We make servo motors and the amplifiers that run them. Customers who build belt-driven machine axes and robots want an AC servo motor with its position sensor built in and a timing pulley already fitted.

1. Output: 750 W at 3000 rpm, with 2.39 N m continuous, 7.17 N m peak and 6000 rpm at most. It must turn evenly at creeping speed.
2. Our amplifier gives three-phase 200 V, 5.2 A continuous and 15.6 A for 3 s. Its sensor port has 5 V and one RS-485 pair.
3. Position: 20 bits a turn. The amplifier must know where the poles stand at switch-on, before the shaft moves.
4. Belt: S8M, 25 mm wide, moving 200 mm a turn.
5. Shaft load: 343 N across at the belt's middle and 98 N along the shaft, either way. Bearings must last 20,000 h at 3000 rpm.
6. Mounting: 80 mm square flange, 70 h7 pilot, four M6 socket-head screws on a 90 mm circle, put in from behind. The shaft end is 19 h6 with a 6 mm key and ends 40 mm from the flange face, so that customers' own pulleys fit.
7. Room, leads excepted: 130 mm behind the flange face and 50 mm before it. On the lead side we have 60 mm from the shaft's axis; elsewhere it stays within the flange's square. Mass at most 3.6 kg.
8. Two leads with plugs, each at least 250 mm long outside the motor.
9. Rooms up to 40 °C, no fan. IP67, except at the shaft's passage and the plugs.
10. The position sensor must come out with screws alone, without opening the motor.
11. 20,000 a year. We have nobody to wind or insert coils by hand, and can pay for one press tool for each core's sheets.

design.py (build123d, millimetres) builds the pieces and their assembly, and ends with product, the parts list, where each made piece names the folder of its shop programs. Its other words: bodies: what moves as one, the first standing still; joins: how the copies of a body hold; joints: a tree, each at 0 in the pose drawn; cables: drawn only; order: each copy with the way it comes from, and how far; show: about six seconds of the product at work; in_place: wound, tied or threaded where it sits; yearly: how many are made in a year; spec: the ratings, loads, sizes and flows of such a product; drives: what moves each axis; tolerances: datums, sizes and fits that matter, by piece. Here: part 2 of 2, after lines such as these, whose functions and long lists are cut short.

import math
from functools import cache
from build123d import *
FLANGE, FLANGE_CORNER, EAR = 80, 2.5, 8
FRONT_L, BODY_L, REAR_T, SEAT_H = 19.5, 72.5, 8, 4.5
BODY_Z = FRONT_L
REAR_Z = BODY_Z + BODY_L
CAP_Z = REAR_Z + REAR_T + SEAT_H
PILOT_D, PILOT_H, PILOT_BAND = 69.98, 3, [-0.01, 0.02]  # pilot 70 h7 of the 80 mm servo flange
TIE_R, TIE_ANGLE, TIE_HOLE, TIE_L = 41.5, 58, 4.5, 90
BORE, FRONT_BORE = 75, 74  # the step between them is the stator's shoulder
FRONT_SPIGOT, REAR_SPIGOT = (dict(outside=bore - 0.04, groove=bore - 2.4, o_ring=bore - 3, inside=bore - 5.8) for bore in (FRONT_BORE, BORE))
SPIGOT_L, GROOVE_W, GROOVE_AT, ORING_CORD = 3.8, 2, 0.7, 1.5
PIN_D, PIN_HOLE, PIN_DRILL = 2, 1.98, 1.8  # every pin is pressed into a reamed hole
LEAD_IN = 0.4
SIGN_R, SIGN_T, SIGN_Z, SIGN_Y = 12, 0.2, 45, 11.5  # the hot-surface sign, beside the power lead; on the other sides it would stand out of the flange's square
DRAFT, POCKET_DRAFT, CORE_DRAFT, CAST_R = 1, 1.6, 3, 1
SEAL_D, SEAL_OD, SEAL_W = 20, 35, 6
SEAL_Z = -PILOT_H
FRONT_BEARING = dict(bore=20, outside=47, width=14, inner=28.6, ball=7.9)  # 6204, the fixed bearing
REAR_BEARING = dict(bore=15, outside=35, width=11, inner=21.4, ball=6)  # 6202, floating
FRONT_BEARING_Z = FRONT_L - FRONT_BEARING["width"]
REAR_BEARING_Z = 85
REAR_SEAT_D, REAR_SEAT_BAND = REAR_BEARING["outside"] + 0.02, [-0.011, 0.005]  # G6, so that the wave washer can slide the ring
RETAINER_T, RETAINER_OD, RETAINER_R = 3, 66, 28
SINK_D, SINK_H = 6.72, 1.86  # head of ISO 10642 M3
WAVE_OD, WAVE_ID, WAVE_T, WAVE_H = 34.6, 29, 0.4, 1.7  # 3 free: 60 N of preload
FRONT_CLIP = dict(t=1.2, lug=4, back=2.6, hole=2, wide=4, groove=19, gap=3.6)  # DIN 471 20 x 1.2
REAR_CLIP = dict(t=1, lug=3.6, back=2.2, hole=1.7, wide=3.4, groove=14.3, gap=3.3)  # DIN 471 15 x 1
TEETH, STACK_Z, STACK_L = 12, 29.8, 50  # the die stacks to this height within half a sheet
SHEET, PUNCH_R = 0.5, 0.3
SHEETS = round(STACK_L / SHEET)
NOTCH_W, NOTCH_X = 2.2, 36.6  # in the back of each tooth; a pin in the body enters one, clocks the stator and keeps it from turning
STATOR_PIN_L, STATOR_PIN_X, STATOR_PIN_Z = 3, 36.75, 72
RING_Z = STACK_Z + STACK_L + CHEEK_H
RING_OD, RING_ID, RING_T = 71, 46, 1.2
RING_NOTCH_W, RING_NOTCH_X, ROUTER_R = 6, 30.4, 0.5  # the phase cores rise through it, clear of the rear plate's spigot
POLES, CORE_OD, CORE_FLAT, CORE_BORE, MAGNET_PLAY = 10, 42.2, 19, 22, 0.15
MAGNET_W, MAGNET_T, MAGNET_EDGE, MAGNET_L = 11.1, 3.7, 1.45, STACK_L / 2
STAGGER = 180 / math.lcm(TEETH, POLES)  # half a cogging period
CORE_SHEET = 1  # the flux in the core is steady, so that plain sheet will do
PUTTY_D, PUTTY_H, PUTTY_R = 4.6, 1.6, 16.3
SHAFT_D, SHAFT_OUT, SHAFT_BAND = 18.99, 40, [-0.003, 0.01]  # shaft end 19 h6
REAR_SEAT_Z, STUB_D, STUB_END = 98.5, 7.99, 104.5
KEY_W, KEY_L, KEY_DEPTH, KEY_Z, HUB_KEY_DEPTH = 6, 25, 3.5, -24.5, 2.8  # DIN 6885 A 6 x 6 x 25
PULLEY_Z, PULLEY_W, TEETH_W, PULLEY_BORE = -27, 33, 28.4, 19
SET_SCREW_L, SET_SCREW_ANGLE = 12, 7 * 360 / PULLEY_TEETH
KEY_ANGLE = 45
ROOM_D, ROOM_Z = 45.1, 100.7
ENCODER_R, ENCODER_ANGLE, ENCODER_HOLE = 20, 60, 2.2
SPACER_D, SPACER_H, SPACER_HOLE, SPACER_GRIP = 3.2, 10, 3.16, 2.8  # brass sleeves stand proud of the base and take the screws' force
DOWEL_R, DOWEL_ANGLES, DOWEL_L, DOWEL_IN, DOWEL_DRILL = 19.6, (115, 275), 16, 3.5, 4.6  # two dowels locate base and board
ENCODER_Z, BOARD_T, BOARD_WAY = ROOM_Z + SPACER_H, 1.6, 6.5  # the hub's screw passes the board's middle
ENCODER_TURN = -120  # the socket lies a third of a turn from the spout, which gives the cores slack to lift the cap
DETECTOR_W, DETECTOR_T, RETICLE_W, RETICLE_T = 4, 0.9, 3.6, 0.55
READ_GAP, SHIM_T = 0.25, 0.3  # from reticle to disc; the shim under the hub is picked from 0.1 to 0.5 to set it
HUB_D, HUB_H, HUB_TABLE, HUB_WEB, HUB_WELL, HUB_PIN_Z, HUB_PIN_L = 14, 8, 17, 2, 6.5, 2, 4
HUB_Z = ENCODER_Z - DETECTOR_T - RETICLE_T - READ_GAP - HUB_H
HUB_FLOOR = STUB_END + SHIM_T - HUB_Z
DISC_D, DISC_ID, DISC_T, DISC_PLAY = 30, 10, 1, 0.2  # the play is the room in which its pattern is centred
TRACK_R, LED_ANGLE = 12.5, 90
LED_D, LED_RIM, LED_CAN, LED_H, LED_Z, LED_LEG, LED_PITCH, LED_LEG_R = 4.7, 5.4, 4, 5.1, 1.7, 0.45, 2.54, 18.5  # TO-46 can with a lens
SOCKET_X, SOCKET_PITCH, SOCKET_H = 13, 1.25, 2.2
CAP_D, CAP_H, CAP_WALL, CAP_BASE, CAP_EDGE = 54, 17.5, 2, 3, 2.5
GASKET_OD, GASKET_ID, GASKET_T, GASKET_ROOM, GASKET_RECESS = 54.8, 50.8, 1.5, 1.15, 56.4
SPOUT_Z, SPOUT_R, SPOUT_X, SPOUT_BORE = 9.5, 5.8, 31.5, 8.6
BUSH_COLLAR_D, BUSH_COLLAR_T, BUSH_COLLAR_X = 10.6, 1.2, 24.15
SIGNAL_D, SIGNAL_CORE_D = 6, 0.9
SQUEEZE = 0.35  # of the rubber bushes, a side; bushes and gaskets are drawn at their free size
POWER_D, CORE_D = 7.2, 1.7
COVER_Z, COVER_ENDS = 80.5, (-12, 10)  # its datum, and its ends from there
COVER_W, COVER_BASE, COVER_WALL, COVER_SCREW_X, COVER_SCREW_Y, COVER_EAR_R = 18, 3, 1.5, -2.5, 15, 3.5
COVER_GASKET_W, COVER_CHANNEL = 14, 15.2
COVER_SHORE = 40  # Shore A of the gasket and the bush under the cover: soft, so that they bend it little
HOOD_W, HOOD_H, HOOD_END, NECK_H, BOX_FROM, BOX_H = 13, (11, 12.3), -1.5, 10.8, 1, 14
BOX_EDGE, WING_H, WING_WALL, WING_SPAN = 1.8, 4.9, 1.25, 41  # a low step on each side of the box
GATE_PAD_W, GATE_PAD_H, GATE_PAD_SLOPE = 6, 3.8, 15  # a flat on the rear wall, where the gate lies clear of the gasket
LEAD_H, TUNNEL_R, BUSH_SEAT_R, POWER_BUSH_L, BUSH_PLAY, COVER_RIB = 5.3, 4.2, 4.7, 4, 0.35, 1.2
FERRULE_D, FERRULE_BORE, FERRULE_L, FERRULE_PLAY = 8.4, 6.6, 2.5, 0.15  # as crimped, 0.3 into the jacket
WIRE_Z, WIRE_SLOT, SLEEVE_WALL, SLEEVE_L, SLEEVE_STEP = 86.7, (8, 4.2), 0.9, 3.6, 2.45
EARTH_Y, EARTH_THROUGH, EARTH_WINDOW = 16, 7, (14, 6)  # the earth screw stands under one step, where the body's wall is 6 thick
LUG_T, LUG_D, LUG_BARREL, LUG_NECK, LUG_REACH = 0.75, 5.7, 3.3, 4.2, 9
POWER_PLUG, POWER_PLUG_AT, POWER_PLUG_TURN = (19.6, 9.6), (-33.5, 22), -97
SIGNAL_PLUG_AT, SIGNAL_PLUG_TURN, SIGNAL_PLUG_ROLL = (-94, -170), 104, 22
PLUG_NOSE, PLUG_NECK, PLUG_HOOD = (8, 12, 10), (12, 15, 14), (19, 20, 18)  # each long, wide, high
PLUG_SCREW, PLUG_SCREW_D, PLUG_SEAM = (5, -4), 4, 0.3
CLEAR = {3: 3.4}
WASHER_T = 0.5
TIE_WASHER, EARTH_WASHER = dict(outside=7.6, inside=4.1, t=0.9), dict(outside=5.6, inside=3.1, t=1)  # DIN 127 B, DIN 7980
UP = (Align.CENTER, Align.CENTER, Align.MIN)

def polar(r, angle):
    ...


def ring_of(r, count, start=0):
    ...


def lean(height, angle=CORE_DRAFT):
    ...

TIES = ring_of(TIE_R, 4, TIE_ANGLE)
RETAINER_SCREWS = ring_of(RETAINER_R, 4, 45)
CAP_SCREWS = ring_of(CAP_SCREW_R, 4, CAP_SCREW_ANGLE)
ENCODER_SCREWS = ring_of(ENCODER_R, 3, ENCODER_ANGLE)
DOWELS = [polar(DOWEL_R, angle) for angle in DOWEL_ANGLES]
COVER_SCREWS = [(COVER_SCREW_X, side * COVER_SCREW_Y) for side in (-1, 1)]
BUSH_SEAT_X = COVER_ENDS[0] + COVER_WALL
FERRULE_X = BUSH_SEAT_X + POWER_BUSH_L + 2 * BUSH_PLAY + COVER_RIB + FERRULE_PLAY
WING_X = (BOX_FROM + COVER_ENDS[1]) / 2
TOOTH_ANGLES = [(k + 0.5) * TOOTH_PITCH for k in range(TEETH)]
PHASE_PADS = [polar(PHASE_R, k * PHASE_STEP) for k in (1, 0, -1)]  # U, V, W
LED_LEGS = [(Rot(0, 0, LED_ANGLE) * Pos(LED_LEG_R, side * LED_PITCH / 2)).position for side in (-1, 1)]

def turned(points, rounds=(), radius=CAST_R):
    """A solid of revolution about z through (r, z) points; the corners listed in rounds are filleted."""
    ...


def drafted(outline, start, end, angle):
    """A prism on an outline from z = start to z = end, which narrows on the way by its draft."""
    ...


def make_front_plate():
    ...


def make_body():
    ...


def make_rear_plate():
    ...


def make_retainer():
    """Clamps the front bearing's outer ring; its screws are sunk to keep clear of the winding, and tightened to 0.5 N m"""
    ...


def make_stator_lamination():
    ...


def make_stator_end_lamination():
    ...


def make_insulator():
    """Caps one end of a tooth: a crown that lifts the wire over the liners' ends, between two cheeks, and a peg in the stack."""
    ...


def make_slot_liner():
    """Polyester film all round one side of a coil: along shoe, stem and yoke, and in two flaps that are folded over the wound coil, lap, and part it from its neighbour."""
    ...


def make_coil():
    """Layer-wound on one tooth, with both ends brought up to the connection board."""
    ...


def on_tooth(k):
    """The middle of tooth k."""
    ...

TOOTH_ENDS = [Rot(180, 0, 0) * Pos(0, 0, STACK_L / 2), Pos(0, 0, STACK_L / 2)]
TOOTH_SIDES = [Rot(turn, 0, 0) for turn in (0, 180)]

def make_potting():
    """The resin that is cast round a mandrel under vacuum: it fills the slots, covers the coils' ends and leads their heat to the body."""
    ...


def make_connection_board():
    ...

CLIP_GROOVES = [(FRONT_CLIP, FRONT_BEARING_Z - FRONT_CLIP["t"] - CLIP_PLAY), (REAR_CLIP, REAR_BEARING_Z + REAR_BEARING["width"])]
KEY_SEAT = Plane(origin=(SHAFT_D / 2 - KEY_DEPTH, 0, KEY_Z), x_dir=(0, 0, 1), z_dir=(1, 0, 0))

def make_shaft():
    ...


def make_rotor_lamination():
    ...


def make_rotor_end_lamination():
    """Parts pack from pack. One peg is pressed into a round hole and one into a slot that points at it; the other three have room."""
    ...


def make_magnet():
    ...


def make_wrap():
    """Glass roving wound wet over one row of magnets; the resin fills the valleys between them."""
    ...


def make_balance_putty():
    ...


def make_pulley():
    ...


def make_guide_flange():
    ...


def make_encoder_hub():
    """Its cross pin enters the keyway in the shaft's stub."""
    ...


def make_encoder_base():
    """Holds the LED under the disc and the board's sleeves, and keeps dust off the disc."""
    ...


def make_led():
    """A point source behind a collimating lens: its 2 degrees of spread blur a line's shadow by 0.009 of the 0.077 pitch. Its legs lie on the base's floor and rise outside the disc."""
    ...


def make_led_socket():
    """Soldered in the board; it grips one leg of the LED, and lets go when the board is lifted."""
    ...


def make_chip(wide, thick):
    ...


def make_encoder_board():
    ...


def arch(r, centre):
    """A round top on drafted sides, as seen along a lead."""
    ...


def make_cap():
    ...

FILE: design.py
def make_signal_bush():
    """Bonded on the encoder lead and squeezed in the spout; its collar takes a pull on the lead"""
    r, c, long = SPOUT_BORE / 2 + SQUEEZE, 2 * SQUEEZE, SPOUT_X - BUSH_COLLAR_X - 0.2
    with BuildPart() as bush:
        add(turned([(SIGNAL_D / 2, -BUSH_COLLAR_T), (BUSH_COLLAR_D / 2, -BUSH_COLLAR_T), (BUSH_COLLAR_D / 2, 0), (r, 0), (r, long - c), (r - LEAD_IN, long), (SIGNAL_D / 2, long)]))
    return bush.part


def cover_outline():
    with BuildSketch() as outline:
        with Locations((COVER_ENDS[0], 0)):
            RectangleRounded(WING_X - COVER_ENDS[0], COVER_W, 2, align=(Align.MIN, Align.CENTER))
        with Locations((COVER_SCREW_X - COVER_EAR_R, 0)):
            RectangleRounded(4 * COVER_EAR_R, 2 * (COVER_SCREW_Y + COVER_EAR_R), COVER_EAR_R, align=(Align.MIN, Align.CENTER))
        fillet([v for v in outline.vertices() if abs(v.X - COVER_SCREW_X + COVER_EAR_R) < 0.01 and abs(abs(v.Y) - COVER_W / 2) < 0.01], 1.5)
    return outline.sketch


def wing_outline(inset=0):
    with BuildSketch() as outline, Locations((WING_X, 0)):
        RectangleRounded(COVER_ENDS[1] - BOX_FROM - 2 * inset, WING_SPAN - 2 * inset, 3 - inset)
    return outline.sketch


def gate_pad():
    """The outline of the flat that takes the gate"""
    with BuildSketch(Plane.YZ.offset(COVER_ENDS[1])) as pad:
        Trapezoid(GATE_PAD_W, GATE_PAD_H, 90 - GATE_PAD_SLOPE, align=(Align.CENTER, Align.MIN))
    return pad.sketch


@cache
def cover_skin():
    """The power lead's cover: a sloping hood over the lead, a neck, and a box over the bend of its cores, between two low steps. Its x runs rearward."""
    front, rear = COVER_ENDS
    with BuildPart() as hood:
        with BuildSketch(Plane.XZ) as side:
            Polygon((front, 0), (rear, 0), (rear - lean(BOX_H), BOX_H), (BOX_FROM + lean(BOX_H - NECK_H), BOX_H), (BOX_FROM, NECK_H), (HOOD_END, NECK_H),
                    (HOOD_END - lean(HOOD_H[1] - NECK_H, 10), HOOD_H[1]), (front + lean(HOOD_H[0]), HOOD_H[0]), align=None)
            fillet([v for v in side.vertices() if NECK_H + 0.01 < v.Y < BOX_H - 0.01], 1)
            fillet(side.vertices().group_by(Axis.Y)[-1], BOX_EDGE)
        extrude(amount=HOOD_W, both=True)
        with BuildSketch(Plane.YZ):
            Trapezoid(HOOD_W, BOX_H + 1, 90 - DRAFT, align=(Align.CENTER, Align.MIN))
        extrude(amount=rear - front, both=True, mode=Mode.INTERSECT)
    with BuildPart() as skin:
        add(drafted(wing_outline(), 0, WING_H, CORE_DRAFT))
        fillet(skin.edges().group_by(Axis.Z)[-1], 0.8)
        add(drafted(cover_outline(), 0, COVER_BASE, CORE_DRAFT))
        add(hood.part)
        extrude(gate_pad(), amount=WING_WALL, dir=(-1, 0, 0))
    return skin.part


@cache
def cover_room():
    front, rear = COVER_ENDS
    ferrule_seat = FERRULE_L + 2 * FERRULE_PLAY
    tunnel = FERRULE_X - FERRULE_PLAY + ferrule_seat + COVER_RIB
    with BuildPart() as room:
        # The bush's seat, the ferrule's seat between two ribs, which take a pull or push on the lead, and the cores' tunnel
        for start, long, r in ((BUSH_SEAT_X, POWER_BUSH_L + 2 * BUSH_PLAY, BUSH_SEAT_R), (FERRULE_X - FERRULE_PLAY, ferrule_seat, FERRULE_D / 2 + FERRULE_PLAY), (tunnel, WING_X - tunnel, TUNNEL_R)):
            with BuildSketch(Plane.XZ, mode=Mode.PRIVATE) as ends, Locations((start, 0)):
                Trapezoid(long, BOX_H, 90 - DRAFT / 2, align=(Align.MIN, Align.MIN))
            with BuildPart():
                extrude(Plane.YZ.offset(start) * arch(r, LEAD_H), amount=long, dir=(1, 0, 0))
                extrude(ends.sketch, amount=HOOD_W, both=True, mode=Mode.INTERSECT)
        extrude(Plane.YZ.offset(front) * arch(POWER_D / 2 + 0.05, LEAD_H), amount=-front, dir=(1, 0, 0))
        with BuildSketch(mode=Mode.PRIVATE) as box:
            with Locations((BOX_FROM + COVER_WALL, 0)):
                RectangleRounded(rear - BOX_FROM - 2 * COVER_WALL, HOOD_W - 2 * COVER_WALL, 1, align=(Align.MIN, Align.CENTER))
        add(drafted(box.sketch, 0, BOX_H - COVER_WALL, DRAFT))
        add(drafted(wing_outline(WING_WALL), 0, WING_H - WING_WALL, DRAFT))
        # The cover stands hard on the body round its screws, and leaves the gasket a channel
        with BuildSketch(Plane.YZ):
            Trapezoid(COVER_CHANNEL, GASKET_ROOM, 90 - CORE_DRAFT, align=(Align.CENTER, Align.MIN))
        extrude(amount=rear - front, both=True)
        with BuildSketch(Plane.XZ), Locations((WING_X, 0)):
            Trapezoid(rear - BOX_FROM + COVER_CHANNEL - COVER_GASKET_W, GASKET_ROOM, 90 - CORE_DRAFT, align=(Align.CENTER, Align.MIN))
        extrude(amount=WING_SPAN, both=True)
        with Locations(*COVER_SCREWS):
            Cone(CLEAR[3] / 2 + lean(COVER_BASE, DRAFT), CLEAR[3] / 2, COVER_BASE, align=UP)
    return room.part


def make_lead_cover():
    with BuildPart() as cover:
        add(cover_skin())
        add(cover_room(), mode=Mode.SUBTRACT)
    return cover.part


def make_power_bush():
    """Bonded on the power lead; the cover's screws squeeze it"""
    with BuildPart() as bush:
        with BuildSketch():
            add(arch(BUSH_SEAT_R + SQUEEZE, LEAD_H - GASKET_ROOM))
            with Locations((0, LEAD_H - GASKET_ROOM)):
                Circle(POWER_D / 2, mode=Mode.SUBTRACT)
        extrude(amount=POWER_BUSH_L)
    return bush.part


def make_cover_gasket():
    """Under the lead cover, with a sleeve that guards the cores in the body's slot. A window under each step gives the rim room to bulge, and one takes the earth lug"""
    way = (WIRE_Z - COVER_Z, 0)
    with BuildPart() as gasket:
        with BuildSketch():
            with Locations((COVER_ENDS[0], 0)):
                RectangleRounded(WING_X - COVER_ENDS[0], COVER_GASKET_W, 1.5, align=(Align.MIN, Align.CENTER))
            add(wing_outline())
            with Locations(*[(WING_X, side * (EARTH_Y - (EARTH_WINDOW[0] - EARTH_WINDOW[1]) / 2)) for side in (-1, 1)]):
                SlotOverall(*EARTH_WINDOW, rotation=90, mode=Mode.SUBTRACT)
        extrude(amount=GASKET_T)
        with BuildSketch(), Locations(way):
            SlotOverall(*WIRE_SLOT, rotation=90)
        extrude(amount=-SLEEVE_L)
        with BuildSketch(), Locations(way):
            SlotOverall(*(size - 2 * SLEEVE_WALL for size in WIRE_SLOT), rotation=90)
        extrude(amount=SLEEVE_L, both=True, mode=Mode.SUBTRACT)
        # The sleeve stands past the slot's inner edge
        with Locations((REAR_Z - SPIGOT_L - LEAD_IN - COVER_Z, 0, -SLEEVE_STEP)):
            Box(SPIGOT_L, COVER_GASKET_W, SLEEVE_L, align=(Align.MIN, Align.CENTER, Align.MAX), mode=Mode.SUBTRACT)
    return gasket.part


def make_ring(outside, inside, high):
    with BuildPart() as ring:
        with BuildSketch():
            Circle(outside / 2)
            Circle(inside / 2, mode=Mode.SUBTRACT)
        extrude(amount=high)
    return ring.part


def make_cap_gasket():
    return make_ring(GASKET_OD, GASKET_ID, GASKET_T)


# ---------------------------------------------------------------- Bought parts
def make_inner_ring(bore, outside, width, inner, ball):
    with BuildPart() as ring:
        add(make_ring(inner, bore, width))
        with Locations((0, 0, width / 2)):
            Torus((bore + outside) / 4, ball / 2 + 0.03, mode=Mode.SUBTRACT)
    return ring.part


def make_outer_ring(bore, outside, width, inner, ball):
    r, land, lip, c = outside / 2, (bore + outside - inner) / 2, inner / 2 + 0.3, 0.3
    with BuildPart() as ring:
        add(turned([(lip, 0), (r - c, 0), (r, c), (r, width - c), (r - c, width), (lip, width), (lip, width - 1), (land, width - 1), (land, 1), (lip, 1)]))
        with Locations((0, 0, width / 2)):
            Torus((bore + outside) / 4, ball / 2)
    return ring.part


def make_shaft_seal():
    """Fitted with its spring side toward the load, to keep a gearbox's oil out, and with grease between its lips."""
    r, h, w = SEAL_D / 2, (SEAL_OD - SEAL_D) / 2, SEAL_W
    case = [(0.93, 0), (1, 0.1), (1, 0.9), (0.93, 1), (0.76, 1), (0.72, 0.95), (0.72, 0.28)]
    lip = [(0.3, 0.28), (0.25, 0.42), (0.3, 0.56), (0.3, 0.76), (0.36, 0.8), (0.36, 0.88), (0.3, 0.95), (0.23, 0.95), (0, 0.72), (0.205, 0.28), (0.22, 0)]
    with BuildPart() as seal:
        with BuildSketch(Plane.XZ):
            with BuildLine():
                Polyline(*[(r + a * h, b * w) for a, b in case], *[(r + a * w, b * w) for a, b in lip], close=True)
            make_face()
            with Locations((r + 0.34 * w, 0.66 * w)):
                Circle(0.07 * w)  # garter spring
            with BuildLine():
                Polyline(*[(r + a * w, b * w) for a, b in [(0.25, 0.02), (0.25, 0.2), (0, 0.1), (0, 0.04)]], close=True)  # dust lip
            make_face()
        revolve(axis=Axis.Z)
    return seal.part


def make_wave_washer():
    wave = (WAVE_H - WAVE_T) / 2
    rims = [Edge.make_spline([(*polar(d / 2, a), wave + wave * math.cos(math.radians(3 * a))) for a in range(0, 360, 10)], periodic=True) for d in (WAVE_ID, WAVE_OD)]
    with BuildPart() as washer:
        extrude(Face.make_surface_from_curves(*rims), amount=WAVE_T, dir=(0, 0, 1))
    return washer.part


def make_circlip(t, lug, back, hole, wide, groove, gap):
    inner, across = groove / 2, (gap + wide) / 2
    with BuildPart() as ring:
        with BuildSketch() as flat:
            with Locations((0, 0.2 * back)):
                Circle(inner + 0.8 * back)
            with Locations((-across, -0.6 * inner), (across, -0.6 * inner)):
                Rectangle(wide, inner + lug, align=(Align.CENTER, Align.MAX))
            Circle(inner + lug, mode=Mode.INTERSECT)
            Circle(inner, mode=Mode.SUBTRACT)
            Rectangle(gap, inner + 2 * lug, align=(Align.CENTER, Align.MAX), mode=Mode.SUBTRACT)
            fillet(flat.vertices(), 0.15 * back)
            down = math.sqrt((inner + lug - hole) ** 2 - across**2)
            with Locations((-across, -down), (across, -down)):
                Circle(hole / 2, mode=Mode.SUBTRACT)
        extrude(amount=t)
    return ring.part


def make_o_ring(bore):
    with BuildPart() as ring:
        Torus((bore + ORING_CORD) / 2, ORING_CORD / 2)
    return ring.part


def make_pin(length):
    with BuildPart() as pin:
        Cylinder(PIN_D / 2, length, align=UP)
        chamfer(pin.edges().filter_by(GeomType.CIRCLE), PIN_D / 10)
    return pin.part


def make_key():
    with BuildPart() as key:
        with BuildSketch():
            SlotOverall(KEY_L, KEY_W)
        extrude(amount=KEY_W)
        chamfer(key.faces().sort_by(Axis.Z)[0].edges() + key.faces().sort_by(Axis.Z)[-1].edges(), 0.3)
    return key.part


def shank(d, length):
    return turned([(0, 0), (d / 2, 0), (d / 2, 0.12 * d - length), (0.38 * d, -length), (0, -length)])


def make_pan_screw(d, length):
    """ISO 7045, with its cross recess."""
    across, high = {2: (4, 1.6), 3: (5.6, 2.4), 4: (8, 3.1)}[d]
    with BuildPart() as screw:
        Cylinder(across / 2, high, align=UP)
        fillet(screw.edges().group_by(Axis.Z)[-1], 0.55 * high)
        with BuildSketch(Plane.XY.offset(high)):
            with PolarLocations(0, 2, angular_range=180):
                Rectangle(d, 0.22 * d)
        extrude(amount=-0.55 * high, mode=Mode.SUBTRACT)
        add(shank(d, length))
    return screw.part


def make_button_screw(length):
    """ISO 7380 M3."""
    with BuildPart() as screw:
        add(turned([(0, 0), (2.85, 0), (2.85, 1.65), (0, 1.65)], [2], 1.4))
        with BuildSketch(Plane.XY.offset(1.65)):
            RegularPolygon(1, 6, major_radius=False)
        extrude(amount=-1.1, mode=Mode.SUBTRACT)
        add(shank(3, length))
    return screw.part


def make_sunk_screw():
    """ISO 10642 M3 x 8."""
    with BuildPart() as screw:
        add(turned([(0, 0), (SINK_D / 2, 0), (SINK_D / 2 - SINK_H, -SINK_H), (0, -SINK_H)]))
        add(shank(3, 8))
        with BuildSketch():
            RegularPolygon(1, 6, major_radius=False)
        extrude(amount=-1.1, mode=Mode.SUBTRACT)
    return screw.part


def make_set_screw():
    with BuildPart() as screw:
        add(shank(5, SET_SCREW_L))
        with BuildSketch():
            RegularPolygon(1.25, 6, major_radius=False)
        extrude(amount=-3, mode=Mode.SUBTRACT)
    return screw.part


def make_spring_washer(outside, inside, t):
    """As its screw has pressed it flat."""
    with BuildPart() as washer:
        add(make_ring(outside, inside, t))
        with Locations(Location((outside / 2, 0, t / 2), (30, 0, 0))):
            Box(outside / 2, 0.3, 4 * t, mode=Mode.SUBTRACT)
    return washer.part


def make_earth_lug():
    with BuildPart() as lug:
        with BuildSketch():
            Circle(LUG_D / 2)
            Rectangle(4.8, 2.8, align=(Align.MIN, Align.CENTER))
            Circle(3.2 / 2, mode=Mode.SUBTRACT)
        extrude(amount=LUG_T)
        with BuildSketch(Plane.YZ.offset(LUG_NECK)), Locations((0, LUG_BARREL / 2)):
            Circle(LUG_BARREL / 2)
            Circle(1.8 / 2, mode=Mode.SUBTRACT)
        extrude(amount=LUG_REACH - LUG_NECK)
    return lug.part


def make_hot_sign():
    with BuildPart() as sign:
        with BuildSketch() as triangle:
            Polygon(*ring_of(SIGN_R, 3, 90), align=None)
            fillet(triangle.vertices(), 1)
        extrude(amount=SIGN_T)
    return sign.part


def make_power_plug():
    """Four square sockets at 4.2 pitch and a latch. The cores enter at x = 0."""
    long, side = POWER_PLUG
    with BuildPart() as plug:
        Box(long / 2, side, side, align=(Align.MIN, Align.CENTER, Align.MIN))
        with BuildSketch(Plane.YZ.offset(long / 2)):
            with Locations((0, side / 2)):
                with GridLocations(4.2, 4.2, 2, 2):
                    RectangleRounded(3.7, 3.7, 0.6)
                    Rectangle(2, 2, mode=Mode.SUBTRACT)
        extrude(amount=long / 2)
        with BuildSketch(Plane.XZ):
            Polygon((2, 11), (7, 10.6), (7, side), (9, side), (9, 10.6), (15, 10.6), (15, 10), (17, 10), (17, 11.4), (2, 12), align=None)
        extrude(amount=1.7, both=True)
    return plug.part


def make_signal_plug():
    """A ribbed nose with six sockets in a two-part hood that clamps the lead, which enters at x = 0."""
    hood, neck, nose = PLUG_HOOD, PLUG_NECK, PLUG_NOSE
    sections = [(x, wide - less, high - less) for x, (_, wide, high), less in ((0, hood, 5), (3, hood, 0), (hood[0] - 2, hood, 0), (hood[0], neck, 0))]
    widths = [(x, wide) for x, wide, _ in sections]
    with BuildPart() as plug:
        for x, wide, high in sections:
            with BuildSketch(Plane.YZ.offset(x)):
                RectangleRounded(wide, high, 1.5)
        loft(ruled=True)
        for x, (long, wide, high) in ((hood[0], neck), (hood[0] + neck[0], nose)):
            with BuildSketch(Plane.YZ.offset(x)):
                RectangleRounded(wide, high, 1)
            extrude(amount=long)
        with BuildSketch(Plane.YZ.offset(hood[0] + neck[0] + nose[0])):
            with GridLocations(3.5, 3.5, 3, 2):
                Rectangle(1.6, 1.6)
            with GridLocations(3.5, nose[2], 2, 2):
                Rectangle(0.8, 1.6)  # keying grooves
        extrude(amount=-nose[0], mode=Mode.SUBTRACT)
        # The seam between the hood's halves, and the screw that draws them shut, in its well
        with BuildSketch(Plane.XY.offset(-PLUG_SEAM / 2)):
            Rectangle(hood[0] + neck[0], 2 * hood[1], align=(Align.MIN, Align.CENTER))
            Polygon(*[(x, side * (wide / 2 - PLUG_SEAM)) for side in (1, -1) for x, wide in [*widths, (hood[0] + neck[0], neck[1])][::side]], align=None, mode=Mode.SUBTRACT)
        extrude(amount=PLUG_SEAM, mode=Mode.SUBTRACT)
        with Locations((*PLUG_SCREW, hood[2] / 2)):
            Hole(PLUG_SCREW_D / 2 + PLUG_SEAM, 1.6)
        with Locations((*PLUG_SCREW, hood[2] / 2 - 1.6)):
            add(make_pan_screw(2, 4))
    return plug.part


# ---------------------------------------------------------------- Places
AXIS_H = FLANGE / 2
MOTOR = Pos(0, 0, AXIS_H) * Rot(90, 0, 0)
ROTOR = MOTOR * Rot(0, 0, KEY_ANGLE)
OVER = Rot(180, 0, 0)
PULLEY = ROTOR * Pos(0, 0, PULLEY_Z)
ENCODER = MOTOR * Pos(0, 0, ROOM_Z) * Rot(0, 0, ENCODER_TURN)
COVER = MOTOR * Plane(origin=(FLANGE / 2, 0, COVER_Z), x_dir=(0, 0, 1), z_dir=(1, 0, 0)).location
EARTH = COVER * Pos(WING_X, -EARTH_Y) * Rot(0, 0, 90)
HUB = ROTOR * Pos(0, 0, HUB_Z)
READ_HEAD = ENCODER * Rot(0, 0, LED_ANGLE) * Pos(TRACK_R, 0)
POWER_PLUG_PLACE = Pos(*POWER_PLUG_AT) * Rot(0, 0, POWER_PLUG_TURN)
SIGNAL_PLUG_PLACE = Pos(*SIGNAL_PLUG_AT, (polar(PLUG_HOOD[1], SIGNAL_PLUG_ROLL)[1] + polar(PLUG_HOOD[2], SIGNAL_PLUG_ROLL)[0]) / 2 - 0.4) * Rot(0, 0, SIGNAL_PLUG_TURN) * Rot(-SIGNAL_PLUG_ROLL, 0, 0)
PACKS = [ROTOR * Pos(0, 0, STACK_Z + MAGNET_L) * side for side in (OVER, Pos())]  # back to back
ROWS = [pack * Rot(0, 0, STAGGER / 2) for pack in PACKS]
ROW_SHEETS = round(MAGNET_L / CORE_SHEET)
SET_SCREWS = [PULLEY * Rot(0, 0, angle) * Rot(0, 90, 0) * Pos(0, 0, tip + SET_SCREW_L) for angle, tip in ((0, SHAFT_D / 2 - KEY_DEPTH + KEY_W), (SET_SCREW_ANGLE, SHAFT_D / 2))]


def at(z, x=0, y=0):
    return MOTOR * Pos(x, y, z)


def copies(piece, places):
    return [place * piece for place in places]


if __name__ == "__main__":
    assembly = Compound(children=[
        MOTOR * make_front_plate(),  # Front plate-1
        at(BODY_Z) * make_body(),  # Body-1
        at(REAR_Z) * make_rear_plate(),  # Rear plate-1
        at(BODY_Z + GROOVE_AT + GROOVE_W / 2) * make_o_ring(FRONT_SPIGOT["o_ring"]),  # Front O-ring-1
        at(REAR_Z - GROOVE_AT - GROOVE_W / 2) * make_o_ring(REAR_SPIGOT["o_ring"]),  # O-ring-1
        *copies(make_spring_washer(**TIE_WASHER), [at(REAR_Z + REAR_T, *p) for p in TIES]),  # Spring washer
        *copies(make_pan_screw(4, TIE_L), [at(REAR_Z + REAR_T + TIE_WASHER["t"], *p) for p in TIES]),  # Tie screw
        at(SEAL_Z + SEAL_W) * OVER * make_shaft_seal(),  # Shaft seal-1
        at(FRONT_BEARING_Z) * make_outer_ring(**FRONT_BEARING),  # Front bearing outer ring-1
        at(FRONT_BEARING_Z) * make_inner_ring(**FRONT_BEARING),  # Front bearing inner ring-1
        at(FRONT_L) * make_retainer(),  # Bearing retainer-1
        *copies(make_sunk_screw(), [at(FRONT_L + RETAINER_T, *p) for p in RETAINER_SCREWS]),  # Retainer screw
        at(REAR_BEARING_Z) * make_outer_ring(**REAR_BEARING),  # Rear bearing outer ring-1
        at(REAR_BEARING_Z) * make_inner_ring(**REAR_BEARING),  # Rear bearing inner ring-1
        at(REAR_BEARING_Z + REAR_BEARING["width"]) * make_wave_washer(),  # Wave washer-1
        *copies(make_stator_lamination(), [at(STACK_Z + n * SHEET) * Rot(0, 0, a) for a in TOOTH_ANGLES for n in range(SHEETS - 1)]),  # Stator lamination
        *copies(make_stator_end_lamination(), [at(STACK_Z + STACK_L - SHEET) * Rot(0, 0, a) for a in TOOTH_ANGLES]),  # Stator end lamination
        at(STATOR_PIN_Z, STATOR_PIN_X, -NOTCH_W / 2) * Rot(0, 90, 0) * make_pin(STATOR_PIN_L),  # Stator pin-1
        *copies(make_slot_liner(), [MOTOR * on_tooth(k) * side for k in range(TEETH) for side in TOOTH_SIDES]),  # Slot liner
        *copies(make_insulator(), [MOTOR * on_tooth(k) * end for k in range(TEETH) for end in TOOTH_ENDS]),  # Tooth insulator
        *copies(make_coil(), [MOTOR * on_tooth(k) for k in range(TEETH)]),  # Stator coil
        at(STACK_Z + STACK_L / 2) * make_potting(),  # Potting-1
        at(RING_Z) * make_connection_board(),  # Connection board-1
        ROTOR * make_shaft(),  # Shaft-1
        *copies(make_rotor_lamination(), [pack * Pos(0, 0, n * CORE_SHEET) for pack in PACKS for n in range(ROW_SHEETS - 1)]),  # Rotor lamination
        *copies(make_rotor_end_lamination(), [pack * Pos(0, 0, MAGNET_L - CORE_SHEET) for pack in PACKS]),  # Rotor end lamination
        *copies(make_magnet(), [row * Rot(0, 0, k * 360 / POLES) for row in ROWS for k in range(POLES)]),  # Rotor magnet
        *copies(make_wrap(), ROWS),  # Magnet wrap

        *copies(make_balance_putty(), [ROTOR * Pos(PUTTY_R, 0, STACK_Z + STACK_L / 2) * end for end in TOOTH_ENDS]),  # Balance putty
        ROTOR * Pos(0, 0, FRONT_BEARING_Z - FRONT_CLIP["t"]) * make_circlip(**FRONT_CLIP),  # Front circlip-1
        ROTOR * Pos(0, 0, CLIP_GROOVES[1][1]) * make_circlip(**REAR_CLIP),  # Rear circlip-1
        ROTOR * KEY_SEAT.location * make_key(),  # Key-1
        PULLEY * make_pulley(),  # Pulley-1
        *copies(make_guide_flange(), [PULLEY * side * Pos(0, 0, TEETH_W / 2) for side in (OVER, Pos())]),  # Guide flange
        *copies(make_set_screw(), SET_SCREWS),  # Set screw
        ENCODER * make_encoder_base(),  # Encoder base-1
        *copies(make_ring(SPACER_D, ENCODER_HOLE, SPACER_H), [ENCODER * Pos(*p) for p in ENCODER_SCREWS]),  # Encoder sleeve
        *copies(make_pin(DOWEL_L), [ENCODER * Pos(*p, -DOWEL_IN) for p in DOWELS]),  # Encoder dowel
        READ_HEAD * Pos(0, 0, LED_Z) * make_led(),  # Encoder LED-1
        at(STUB_END) * make_ring(6, 3.05, SHIM_T),  # Hub shim-1
        HUB * make_encoder_hub(),  # Encoder hub-1
        HUB * Pos(HUB_D / 2 - HUB_PIN_L, 0, HUB_PIN_Z) * Rot(0, 90, 0) * make_pin(HUB_PIN_L),  # Hub pin-1
        HUB * Pos(0, 0, HUB_H - DISC_T) * make_ring(DISC_D, DISC_ID, DISC_T),  # Code disc-1
        HUB * Pos(0, 0, HUB_FLOOR + HUB_WEB) * make_button_screw(8),  # Hub screw-1
        ENCODER * Pos(0, 0, SPACER_H) * make_encoder_board(),  # Encoder board-1
        *copies(make_led_socket(), [ENCODER * Pos(leg.X, leg.Y, SPACER_H) for leg in LED_LEGS]),  # LED socket
        READ_HEAD * Pos(0, 0, SPACER_H - DETECTOR_T) * make_chip(DETECTOR_W, DETECTOR_T),  # Encoder detector-1
        READ_HEAD * Pos(0, 0, SPACER_H - DETECTOR_T - RETICLE_T) * make_chip(RETICLE_W, RETICLE_T),  # Encoder reticle-1
        *copies(make_pan_screw(2, 16), [at(ENCODER_Z + BOARD_T, *p) for p in ENCODER_SCREWS]),  # Encoder screw
        at(CAP_Z) * make_cap_gasket(),  # Cap gasket-1
        at(CAP_Z) * make_cap(),  # Cap-1
        at(CAP_Z + SPOUT_Z, BUSH_COLLAR_X) * Rot(0, 90, 0) * make_signal_bush(),  # Encoder lead bush-1
        *copies(make_ring(7, 3.2, WASHER_T), [at(CAP_Z + CAP_BASE, *p) for p in CAP_SCREWS]),  # Cap washer
        *copies(make_pan_screw(3, 8), [at(CAP_Z + CAP_BASE + WASHER_T, *p) for p in CAP_SCREWS]),  # Cap screw
        COVER * make_cover_gasket(),  # Cover gasket-1
        COVER * make_lead_cover(),  # Lead cover-1
        COVER * Pos(BUSH_SEAT_X + BUSH_PLAY, 0, GASKET_ROOM) * Plane.YZ.location * make_power_bush(),  # Power lead bush-1
        COVER * Pos(FERRULE_X, 0, LEAD_H) * Plane.YZ.location * make_ring(FERRULE_D, FERRULE_BORE, FERRULE_L),  # Power lead ferrule-1
        *copies(make_pan_screw(3, 6), [COVER * Pos(*p, COVER_BASE) for p in COVER_SCREWS]),  # Cover screw
        EARTH * make_earth_lug(),  # Earth lug-1
        EARTH * Pos(0, 0, LUG_T) * make_spring_washer(**EARTH_WASHER),  # Earth washer-1
        EARTH * Pos(0, 0, LUG_T + EARTH_WASHER["t"]) * make_button_screw(6),  # Earth screw-1
        at(SIGN_Z, FLANGE / 2, SIGN_Y) * Rot(0, 90, 0) * make_hot_sign(),  # Hot-surface sign-1
        POWER_PLUG_PLACE * make_power_plug(),  # Power plug-1
        SIGNAL_PLUG_PLACE * make_signal_plug(),  # Encoder plug-1
    ])


# ---------------------------------------------------------------- Product
def names(piece, count, first=1):
    return [f"{piece}-{k}" for k in range(first, first + count)]


def point(place, x=0, y=0, z=0):
    return [round(v, 2) for v in (place * Pos(x, y, z)).position]


def laid(d, finish, points, ways):
    return {"d": d, "finish": finish, "through": [["frame", list(p), [round(v, 3) for v in Vector(way).normalized()]] for p, way in zip(points, ways)]}


def cable(d, finish, points, first, last=None):
    """A smooth run through points; first: its directions at the first few, last: that at its end."""
    spots = [Vector(*p) for p in points]
    steps = [(b - a).normalized() for a, b in zip(spots, spots[1:])]
    ways = [steps[0], *(a + b for a, b in zip(steps, steps[1:])), last or steps[-1]]
    return laid(d, finish, points, [*first, *ways[len(first):]])


REARWARD, FORWARD, INWARD, OUTWARD = (0, -1, 0), (0, 1, 0), (-1, 0, 0), (1, 0, 0)
LEAD_X, CORE_BEND = FLANGE / 2 + LEAD_H, 3 * CORE_D
JACKET_END = WIRE_Z - CORE_BEND  # 3 past the ferrule
SIGNAL_Z, SIGNAL_END = CAP_Z + SPOUT_Z, BUSH_COLLAR_X - BUSH_COLLAR_T
POWER_RUN = [(LEAD_X, -JACKET_END, AXIS_H), (LEAD_X, -62, AXIS_H), (49, -42, 40), (55.5, -26, 40), (63.5, -9, 40), (70.5, 10, 40), (74, 28, 40), (73.5, 46.5, 39), (68, 62, 37), (59, 75, 34), (47, 86, 30),
             (32, 92, 26), (18, 93, 22), (4, 89, 18), (-7.7, 80, 14), (-19, 66, 11), (-27, 52, 8), (-31.3, 38, 5.5), point(POWER_PLUG_PLACE, -4, 0, POWER_PLUG[1] / 2)]
SIGNAL_RUN = [(SIGNAL_END, -SIGNAL_Z, AXIS_H), (SPOUT_X, -SIGNAL_Z, AXIS_H), (44, -118.5, 40), (55.5, -128.5, 40), (64.5, -141, 39), (70, -156, 38), (70, -172, 36), (65, -188, 33), (54, -203, 30), (38, -216, 26),
              (20, -225.5, 22), (0, -232, 18), (-19, -235, 15), (-37, -233.5, 12), (-55, -228, 11), (-68.5, -219, 11), (-79, -206.5, 11), (-87.5, -191.5, 11.5), point(SIGNAL_PLUG_PLACE)]
PLUG_WAY = (*polar(1, POWER_PLUG_TURN), 0)
CORE_COLOURS = ["red plastic", "white plastic", "black plastic", "green plastic"]  # U, V, W, and earth, which is green and yellow
CORE_PITCH = CORE_D + 0.1
SIGNAL_COLOURS = ["red plastic", "black plastic", "blue plastic", "white plastic", "grey plastic"]  # 5 V, 0 V, A, B, shield
RIBBON_R, RIBBON_Z = 22.3, SIGNAL_Z + 1


def phase_core(k):
    """One core from the jacket's end, down through the body's slot, and up through the connection board's notch to its pad."""
    lane, bend, over = (1 - k) * CORE_PITCH, CORE_BEND, RING_Z + RING_T + CORE_PITCH / 2
    run = [(LEAD_X, lane, JACKET_END), (LEAD_X - bend + bend / math.sqrt(2), lane, JACKET_END + bend / math.sqrt(2)), (LEAD_X - bend, lane, WIRE_Z),
           (FLANGE / 2 - SLEEVE_L, lane, WIRE_Z), (RING_NOTCH_X, lane, over), (*PHASE_PADS[k], over)]
    return cable(CORE_D, CORE_COLOURS[k], [point(MOTOR, *p) for p in run], [REARWARD, (-1, -1, 0), INWARD, INWARD, INWARD])


def earth_core():
    """It leaves the jacket below the phase cores and turns aside into its lug."""
    start, lane, low = JACKET_END - COVER_Z, -CORE_D / 2, LEAD_H - CORE_PITCH
    run = [point(COVER, start, lane, low), point(COVER, start + CORE_BEND / math.sqrt(2), lane - CORE_BEND * (1 - 1 / math.sqrt(2)), low - 1),
           *(point(EARTH, reach, 0, LUG_BARREL / 2) for reach in (LUG_REACH, LUG_NECK + 1))]
    return cable(CORE_D, CORE_COLOURS[3], run, [REARWARD, (-0.3, -1, 1), (0, 0, 1)])


def signal_core(k):
    """One of the five cores, -2 to 2, that lie side by side from within the jacket round the board to its socket."""
    turn, lane, socket_z = (5 + k) * SIGNAL_CORE_D, RIBBON_R - k * (SIGNAL_CORE_D + 0.05), ENCODER_Z + BOARD_T + SOCKET_H
    places = [*(at(SIGNAL_Z, x, k * SIGNAL_CORE_D) * Rot(0, 0, 180) for x in (SPOUT_X, SIGNAL_END)), at(SIGNAL_Z + 0.4, SIGNAL_END - turn, -5 * SIGNAL_CORE_D) * Rot(0, 0, -90),
              *(at(RIBBON_Z, *polar(lane, angle)) * Rot(0, 0, angle - 90) for angle in (ENCODER_TURN / 2, ENCODER_TURN + 18)),
              *(at(socket_z) * Rot(0, 0, ENCODER_TURN) * Pos(SOCKET_X + x, k * SOCKET_PITCH) * Rot(0, 0, 180) for x in (3.5, 2))]
    return laid(SIGNAL_CORE_D, SIGNAL_COLOURS[k + 2], [point(place) for place in places], [place.x_axis.direction for place in places])


def tooth_steps(k):
    """The sheets come together in the die, one a stroke, and leave it as a pack. The liners go on open, and are folded shut after winding"""
    return [*({"put": [name], "from": REARWARD, "travel": 3} for name in STACKS[k]),
            *({"put": [name], "from": [round(v, 3) for v in (MOTOR * on_tooth(k) * side).y_axis.direction], "travel": 12} for name, side in zip(names("Slot liner", 2, 2 * k + 1), TOOTH_SIDES)),
            *({"put": [name], "from": way, "travel": 10} for name, way in zip(names("Tooth insulator", 2, 2 * k + 1), (FORWARD, REARWARD))),
            {"put": [f"Stator coil-{k + 1}"], "in_place": "wound"}]


def put(what, way, travel):
    return {"put": [what] if isinstance(what, str) else what, "from": [round(v, 3) for v in way], "travel": travel}


def made(folder, material, finish, **more):
    return {"folder": folder, "material": material, "finish": finish, **more}


def bought(name, material, finish, grams, **more):
    return {"bought": name, "material": material, "finish": finish, "grams": grams, **more}


def pack(piece, sheets, k):
    return [*names(f"{piece} lamination", sheets - 1, k * (sheets - 1) + 1), f"{piece} end lamination-{k + 1}"]


STACKS, ROTOR_PACKS = [pack("Stator", SHEETS, k) for k in range(TEETH)], [pack("Rotor", ROW_SHEETS, k) for k in range(2)]
ROTOR_SHEETS, MAGNETS = [sheet for sheets in ROTOR_PACKS for sheet in sheets], names("Rotor magnet", 2 * POLES)
COILS = names("Stator coil", TEETH)
BELT_POINT = point(PULLEY)

product = {
    "name": "750 W AC servo motor with timing pulley",
    "yearly": 20000,
    "pieces": {
        "Front plate": made("front_plate", "aluminium A380", "cast aluminium"),
        "Body": made("body", "aluminium 6063-T6", "black paint"),
        "Rear plate": made("rear_plate", "aluminium A380", "cast aluminium"),
        "Bearing retainer": made("bearing_retainer", "steel DC01", "zinc steel"),
        "Stator lamination": made("stator_lamination", "electrical steel M400-50A", "steel"),
        "Stator end lamination": made("stator_end_lamination", "electrical steel M400-50A", "steel"),
        "Tooth insulator": made("tooth_insulator", "PBT-GF30 V0", "black plastic"),
        "Connection board": made("connection_board", "FR4", "green plastic"),
        "Shaft": made("shaft", "steel C45", "bright steel"),
        "Rotor lamination": made("rotor_lamination", "steel DC01", "steel"),
        "Rotor end lamination": made("rotor_end_lamination", "steel DC01", "steel"),
        "Pulley": made("pulley", "aluminium 6061-T6", "aluminium", set=True),
        "Guide flange": made("guide_flange", "steel DC01", "zinc steel"),
        "Encoder hub": made("encoder_hub", "aluminium 6061-T6", "aluminium"),
        "Encoder base": made("encoder_base", "PBT-GF30 V0", "black plastic"),
        "Encoder board": made("encoder_board", "FR4", "green plastic"),
        "Cap": made("cap", "PBT-GF30 V0", "black plastic"),
        "Cap gasket": made("cap_gasket", "rubber NBR", "black rubber"),
        "Encoder lead bush": made("encoder_lead_bush", "rubber NBR", "black rubber"),
        "Lead cover": made("lead_cover", "PBT-GF30 V0", "black plastic"),
        "Cover gasket": made("cover_gasket", "rubber NBR", "black rubber", shore_a=COVER_SHORE),
        "Power lead bush": made("power_lead_bush", "rubber NBR", "black rubber", shore_a=COVER_SHORE),
        "Stator coil": bought("enamelled copper winding wire 0.85 mm grade 2, 31 turns, 5.2 A, 15.6 A peak", "copper", "copper", 21.1),
        "Slot liner": bought("polyester slot insulation film 0.2 mm, class B, cut and creased", "PET", "white plastic", 0.42),
        "Potting": bought("filled epoxy potting resin, class B", "epoxy resin", "#8a6a3a plastic", 61),  # 23 cm3 as drawn, and 11 more between the coils' turns
        "Rotor magnet": bought("sintered NdFeB magnet N48SH, loaf 11.1 x 3.7 x 25, coated", "neodymium", "nickel", 6.3),
        "Magnet wrap": bought("glass-fibre roving with epoxy resin", "glass fibre", "#cfc59a plastic", 5.8),
        "Balance putty": bought("epoxy balancing putty", "epoxy resin", "blue plastic", 0.05),
        "Front bearing outer ring": {"bought": "BEARING 6204", "grams": 74},
        "Front bearing inner ring": {"bought": "BEARING 6204", "grams": 32},
        "Rear bearing outer ring": {"bought": "BEARING 6202", "grams": 31},
        "Rear bearing inner ring": {"bought": "BEARING 6202", "grams": 14},
        "Wave washer": bought("wave spring washer for bearing 6202, 34.6 x 29 x 0.4, 60 N", "spring steel", "bright steel", 0.88, flexible=True),
        "Front circlip": bought("shaft circlip DIN 471 20 x 1.2, groove 19 x 1.3", "spring steel", "blackened spring steel", 1.3),
        "Rear circlip": bought("shaft circlip DIN 471 15 x 1, groove 14.3 x 1.1", "spring steel", "blackened spring steel", 0.7),
        "Shaft seal": bought("rotary shaft seal 20 x 35 x 6, type AS, fkm", "rubber FKM", "black rubber", 9),
        "Front O-ring": {"bought": "ORING 71x1.5"},
        "O-ring": {"bought": "ORING 72x1.5"},
        "Stator pin": {"bought": f"ISO2338 2x{STATOR_PIN_L}"},
        "Hub pin": {"bought": f"ISO2338 2x{HUB_PIN_L}"},
        "Encoder dowel": {"bought": f"ISO2338 2x{DOWEL_L}"},
        "Hub shim": bought("shim ring 3 x 6 x 0.3, steel, DIN 988", "steel", "bright steel", 0.05),
        "Encoder sleeve": bought("knurled compression limiter M2, brass, 2.2 x 3.2 x 10", "brass", "brass", 0.36),
        "Key": bought("parallel key DIN6885 A 6 x 6 x 25, steel C45", "steel C45", "bright steel", 6.7),
        "Code disc": bought("chrome-on-glass encoder disc 30 x 10 x 1, 1024 lines, index and commutation tracks for 10 poles", "glass", "clear", 1.6),
        "Encoder LED": bought("point-source infrared LED for encoders, TO-46 with collimating lens, 2 degrees, 850 nm, 20 mA, 125 C, legs formed", "steel and glass", "nickel", 0.3),
        "LED socket": bought("pin receptacle for 0.45 leads, gold-plated spring contact, 125 C", "brass", "gold", 0.04),
        "Encoder detector": bought("photodiode array for encoders, clear DFN 4 x 4, 125 C", "epoxy", "black plastic", 0.04),
        "Encoder reticle": bought("chrome-on-glass encoder reticle 3.6 x 3.6 x 0.55, four phases for 1024 lines, index and commutation windows", "glass", "clear", 0.02),
        "Power lead ferrule": bought("crimp ferrule for 7.2 mm cable, brass, 7.4 x 9 x 2.5, as crimped", "brass", "brass", 0.45),
        "Power plug": bought("4-way keyed crimp plug, 4.2 pitch, high-current contacts, 600 V 13 A", "PA6", "black plastic", 3),
        "Encoder plug": bought("6-way keyed crimp plug with shielded hood and cord clamp", "PBT", "black plastic", 14),
        "Earth lug": bought("bare crimp ring terminal M3, 0.5-1.5 mm2", "copper, tinned", "tin", 0.4),
        "Spring washer": bought("spring lock washer M4, DIN 127 B, 4.1 x 7.6 x 0.9", "zinc steel", "zinc steel", 0.19),
        "Earth washer": bought("spring lock washer M3, DIN 7980, square section, 3.1 x 5.6 x 1", "zinc steel", "zinc steel", 0.1),
        "Tie screw": bought(f"pan head machine screw DIN 7985 M4 x {TIE_L}", "steel", "zinc steel", 8.5, threads=[{"male": True, "d": 4, "pitch": 0.7, "from": [0, 0, -TIE_L + 38], "to": [0, 0, -TIE_L]}]),
        "Retainer screw": {"bought": "ISO10642 M3x8"},
        "Set screw": {"bought": f"ISO4026 M5x{SET_SCREW_L}", "finish": "blackened steel"},
        "Hub screw": {"bought": "ISO7380 M3x8"},
        "Encoder screw": {"bought": "ISO7045 M2x16"},
        "Cap washer": {"bought": "ISO7089 M3", "finish": "zinc steel"},
        "Cap screw": {"bought": "ISO7045 M3x8", "finish": "zinc steel"},
        "Cover screw": {"bought": "ISO7045 M3x6", "finish": "zinc steel"},
        "Earth screw": {"bought": "ISO7380 M3x6", "finish": "zinc steel"},
        "Hot-surface sign": bought("hot-surface warning label ISO 7010 W017, triangle of 21 mm a side, self-adhesive polyester, 150 C", "PET", "#f2c200 plastic", 0.05),
    },
    "tolerances": {
        "Front plate": {"features": [{"at": [PILOT_D / 2, 0, -PILOT_H / 2], "size": PILOT_BAND}]},
        # The rear plate is measured from its seam face, its spigot and one tie screw's hole
        "Rear plate": {"datums": [[(BORE + FLANGE) / 4, 0, 0], [REAR_SPIGOT["outside"] / 2, 0, -GROOVE_AT / 2], [*TIES[0], REAR_T / 2]],
                       "features": [{"at": [REAR_SEAT_D / 2, 0, 0], "size": REAR_SEAT_BAND}]},
        "Shaft": {"features": [{"at": [-SHAFT_D / 2, 0, KEY_Z], "size": SHAFT_BAND}]},
    },
    "bodies": {
        "frame": ["Body-1"],
        "rotor": ["Shaft-1", *ROTOR_SHEETS, *MAGNETS, *names("Magnet wrap", 2), *names("Balance putty", 2), "Front bearing inner ring-1", "Rear bearing inner ring-1", "Front circlip-1",
                  "Rear circlip-1", "Key-1", "Pulley-1", *names("Guide flange", 2), *names("Set screw", 2), "Hub shim-1", "Encoder hub-1", "Hub pin-1", "Code disc-1", "Hub screw-1"],
    },
    # The set screws and the screws of hub, retainer, encoder, cap and cover are also held by thread-locker
    "joins": [
        # Each sheet's pegs are pressed into the next sheet
        *([a, b, "press"] for stack in (*STACKS, *ROTOR_PACKS) for a, b in zip(stack, stack[1:])),
        *([stack[SHEETS // 2], "Body-1", "glue"] for stack in STACKS),
        *([piece, "Potting-1", "glue"] for piece in (*names("Slot liner", 2 * TEETH), *names("Tooth insulator", 2 * TEETH), *COILS, "Body-1")),
        *([coil, "Connection board-1", "solder"] for coil in COILS),
        *([sheet, "Shaft-1", "press"] for sheet in ROTOR_SHEETS),
        *([magnet, ROTOR_SHEETS[n // POLES * ROW_SHEETS + ROW_SHEETS // 2], "glue"] for n, magnet in enumerate(MAGNETS)),
        *([magnet, f"Magnet wrap-{n // POLES + 1}", "glue"] for n, magnet in enumerate(MAGNETS)),
        *([dab, sheets[-1], "glue"] for dab, sheets in zip(names("Balance putty", 2), ROTOR_PACKS)),
        ["Front bearing inner ring-1", "Shaft-1", "press"], ["Rear bearing inner ring-1", "Shaft-1", "press"],
        ["Shaft seal-1", "Front plate-1", "press"],
        ["Guide flange-1", "Pulley-1", "stake"], ["Guide flange-2", "Pulley-1", "stake"],
        ["Stator pin-1", "Body-1", "press"], ["Hub pin-1", "Encoder hub-1", "press"],
        *([dowel, "Rear plate-1", "press"] for dowel in names("Encoder dowel", 2)), *([sleeve, "Encoder base-1", "press"] for sleeve in names("Encoder sleeve", 3)),
        ["Code disc-1", "Encoder hub-1", "glue"], ["Encoder LED-1", "Encoder base-1", "glue"], ["Encoder reticle-1", "Encoder detector-1", "glue"],
        *([part, "Encoder board-1", "solder"] for part in ("Encoder detector-1", *names("LED socket", 2))),
        ["Encoder lead bush-1", "Cap-1", "press"],
        ["Hot-surface sign-1", "Body-1", "glue"],
    ],
    "joints": [{"name": "shaft", "type": "hinge", "on": "frame", "moves": "rotor", "at": point(MOTOR), "axis": FORWARD}],
    "drives": [{"joint": "shaft", "by": ["Stator coil-1", "Rotor magnet-1"], "rated": 2.39, "peak": 7.17, "speed": 18000, "brake": False}],
    # Supply, from the amplifier in its own cabinet, which also holds the fuses, the stop circuit and the overload protection:
    #   motor: 3 x 200 V, 5.2 A rated, 15.6 A peak for 3 s; power plug, power lead (4 x 0.75 mm2), pads U, V, W of the connection board, coils in star
    #   earth: power plug, green-yellow core, lug and screw of its own in the body, under the lead cover
    #   encoder: 5 V, 0.1 A; encoder plug, shielded lead (5 V, 0 V, RS-485 pair), keyed socket J1 of the encoder board; the board feeds the LED through two sockets
    "cables": [
        cable(POWER_D, "black rubber", POWER_RUN, [FORWARD, FORWARD], PLUG_WAY),
        *(phase_core(k) for k in range(3)), earth_core(),
        *(cable(CORE_D, colour, [point(POWER_PLUG_PLACE, x, spread * y, POWER_PLUG[1] / 2 + spread * z) for x, spread in ((-4.5, 1.5), (0, 2.1))], [PLUG_WAY], PLUG_WAY)
          for colour, (y, z) in zip(CORE_COLOURS, ((0.3, 1), (1, -0.3), (-0.3, -1), (-1, 0.3)))),
        cable(SIGNAL_D, "black rubber", SIGNAL_RUN, [OUTWARD, OUTWARD], (*polar(1, SIGNAL_PLUG_TURN), 0)),
        *(signal_core(k) for k in range(-2, 3)),
    ],
    "order": [
        *({"group": f"tooth {k + 1}", "steps": tooth_steps(k)} for k in range(TEETH)),
        {"group": "body", "steps": [{"put": ["Body-1"]}, put("Stator pin-1", OUTWARD, 6)]},
        {"group": "stator", "steps": [
            *(put(f"@tooth {k + 1}", REARWARD, 70) for k in range(TEETH)),
            # The hot body goes on until its shoulder meets the stacks; its pin takes the notch under pad V
            put("Connection board-1", REARWARD, 10), put("@body", FORWARD, 80),
            {"put": ["Potting-1"], "in_place": "poured"},
            # The power lead comes with bush, ferrule and lug on it; its phase cores go through the gasket and are soldered to the connection board
            put("Cover gasket-1", OUTWARD, 10), put(["Power lead bush-1", "Power lead ferrule-1"], OUTWARD, 15),
            put("Earth lug-1", OUTWARD, 10), put("Earth washer-1", OUTWARD, 10), put("Earth screw-1", OUTWARD, 15), put("Lead cover-1", OUTWARD, 20), put(names("Cover screw", 2), OUTWARD, 15)]},
        # The rotor's sheets also leave their die as packs, each of which is pressed on in one stroke
        *({"group": f"rotor pack {k + 1}", "steps": [put(sheet, PACKS[k].z_axis.direction, 3) for sheet in sheets]} for k, sheets in enumerate(ROTOR_PACKS)),
        {"group": "rotor", "steps": [
            {"put": ["Shaft-1"]}, put("@rotor pack 1", REARWARD, 79), put("@rotor pack 2", REARWARD, 75),
            *(put(magnet, (ROWS[n // POLES] * Rot(0, 0, n * 360 / POLES)).x_axis.direction, 10) for n, magnet in enumerate(MAGNETS)),
            *({"put": [wrap], "in_place": "wound"} for wrap in names("Magnet wrap", 2)),
            put("Balance putty-1", FORWARD, 5), put("Balance putty-2", REARWARD, 5),
            put(["Rear bearing outer ring-1", "Rear bearing inner ring-1"], REARWARD, 25), {"put": ["Rear circlip-1"], "in_place": "opened"}]},
        {"group": "rear plate", "steps": [{"put": ["Rear plate-1"]}, put(names("Encoder dowel", 2), REARWARD, 15), {"put": ["O-ring-1"], "in_place": "opened"}, put("Wave washer-1", FORWARD, 20)]},
        {"group": "encoder base", "steps": [{"put": ["Encoder base-1"]}, put(names("Encoder sleeve", 3), REARWARD, 12), put("Encoder LED-1", REARWARD, 15)]},
        {"group": "encoder hub", "steps": [{"put": ["Encoder hub-1"]}, put("Hub pin-1", HUB.x_axis.direction, 8)]},
        # The reticle is cemented in a jig that takes the board by its dowel holes, within 0.01
        {"group": "read head", "steps": [{"put": ["Encoder board-1"]}, put(["Encoder detector-1", *names("LED socket", 2)], FORWARD, 5), put("Encoder reticle-1", FORWARD, 5)]},
        {"group": "cap", "steps": [{"put": ["Cap-1"]}, put("Encoder lead bush-1", INWARD, 10)]},
        {"group": "pulley", "steps": [{"put": ["Pulley-1"]}, put("Guide flange-1", FORWARD, 10), put("Guide flange-2", REARWARD, 10)]},
        {"put": ["Front plate-1"]}, put(["Front bearing outer ring-1", "Front bearing inner ring-1"], REARWARD, 20), put("Bearing retainer-1", REARWARD, 10),
        put(names("Retainer screw", 4), REARWARD, 15),
        # A sleeve through the empty seal seat backs the inner ring while the rotor is pressed in
        put("@rotor", REARWARD, 70), {"put": ["Front circlip-1"], "in_place": "opened"},
        {"put": ["Front O-ring-1"], "in_place": "opened"}, put("@stator", REARWARD, 90), put("@rear plate", REARWARD, 25),
        put(names("Spring washer", 4), REARWARD, 10), put(names("Tie screw", 4), REARWARD, 90), put("Shaft seal-1", FORWARD, 50),
        put("@encoder base", REARWARD, 15), put("Hub shim-1", REARWARD, 15), put("@encoder hub", REARWARD, 15), put("Hub screw-1", REARWARD, 15),
        # The disc goes on the tightened hub, its index over the hub's pin. Under a camera its pattern is nudged to run true with the bearings
        # within 0.003 (0.8 arc minutes), and then its glue is cured by UV light
        put("Code disc-1", REARWARD, 10), put("@read head", REARWARD, 10), put(names("Encoder screw", 3), REARWARD, 20),
        # One turn against a master encoder, with the back-EMF read, gives the offset to the poles and the error table that the board keeps
        put("Cap gasket-1", REARWARD, 15), put("@cap", REARWARD, 20),
        put(names("Cap washer", 4), REARWARD, 20), put(names("Cap screw", 4), REARWARD, 20),
        put("Key-1", ROTOR.x_axis.direction, 10), put("@pulley", FORWARD, 40), *(put(f"Set screw-{k + 1}", place.z_axis.direction, 30) for k, place in enumerate(SET_SCREWS)),
        put("Hot-surface sign-1", OUTWARD, 10),
        # The plugs are crimped on their leads
        put("Power plug-1", FORWARD, 20), put("Encoder plug-1", (0, 0, 1), 20),
    ],
    "show": [{"move": {"shaft": 90}, "seconds": 0.8}, {"move": {"shaft": 180}, "seconds": 0.8}, {"move": {"shaft": 0}, "seconds": 1},
             {"move": {"shaft": 1080}, "seconds": 2.2, "steady": True}, {"move": {"shaft": 720}, "seconds": 1.2}],
    "spec": {
        "grams": 2900,
        "volts": 200, "watts": 750,
        "ip": 67,  # not at the shaft's passage and the plugs
        "mates": [["Front plate-1", "PCD 90"]],
        "loads": [{"on": "Pulley-1", "newtons": 343, "way": [1, 0, 0], "at": BELT_POINT}, {"on": "Shaft-1", "newtons": 98, "way": REARWARD, "at": point(MOTOR, z=-SHAFT_OUT)},
                  {"joint": "shaft", "newton_metres": 7.17}],
    },
}
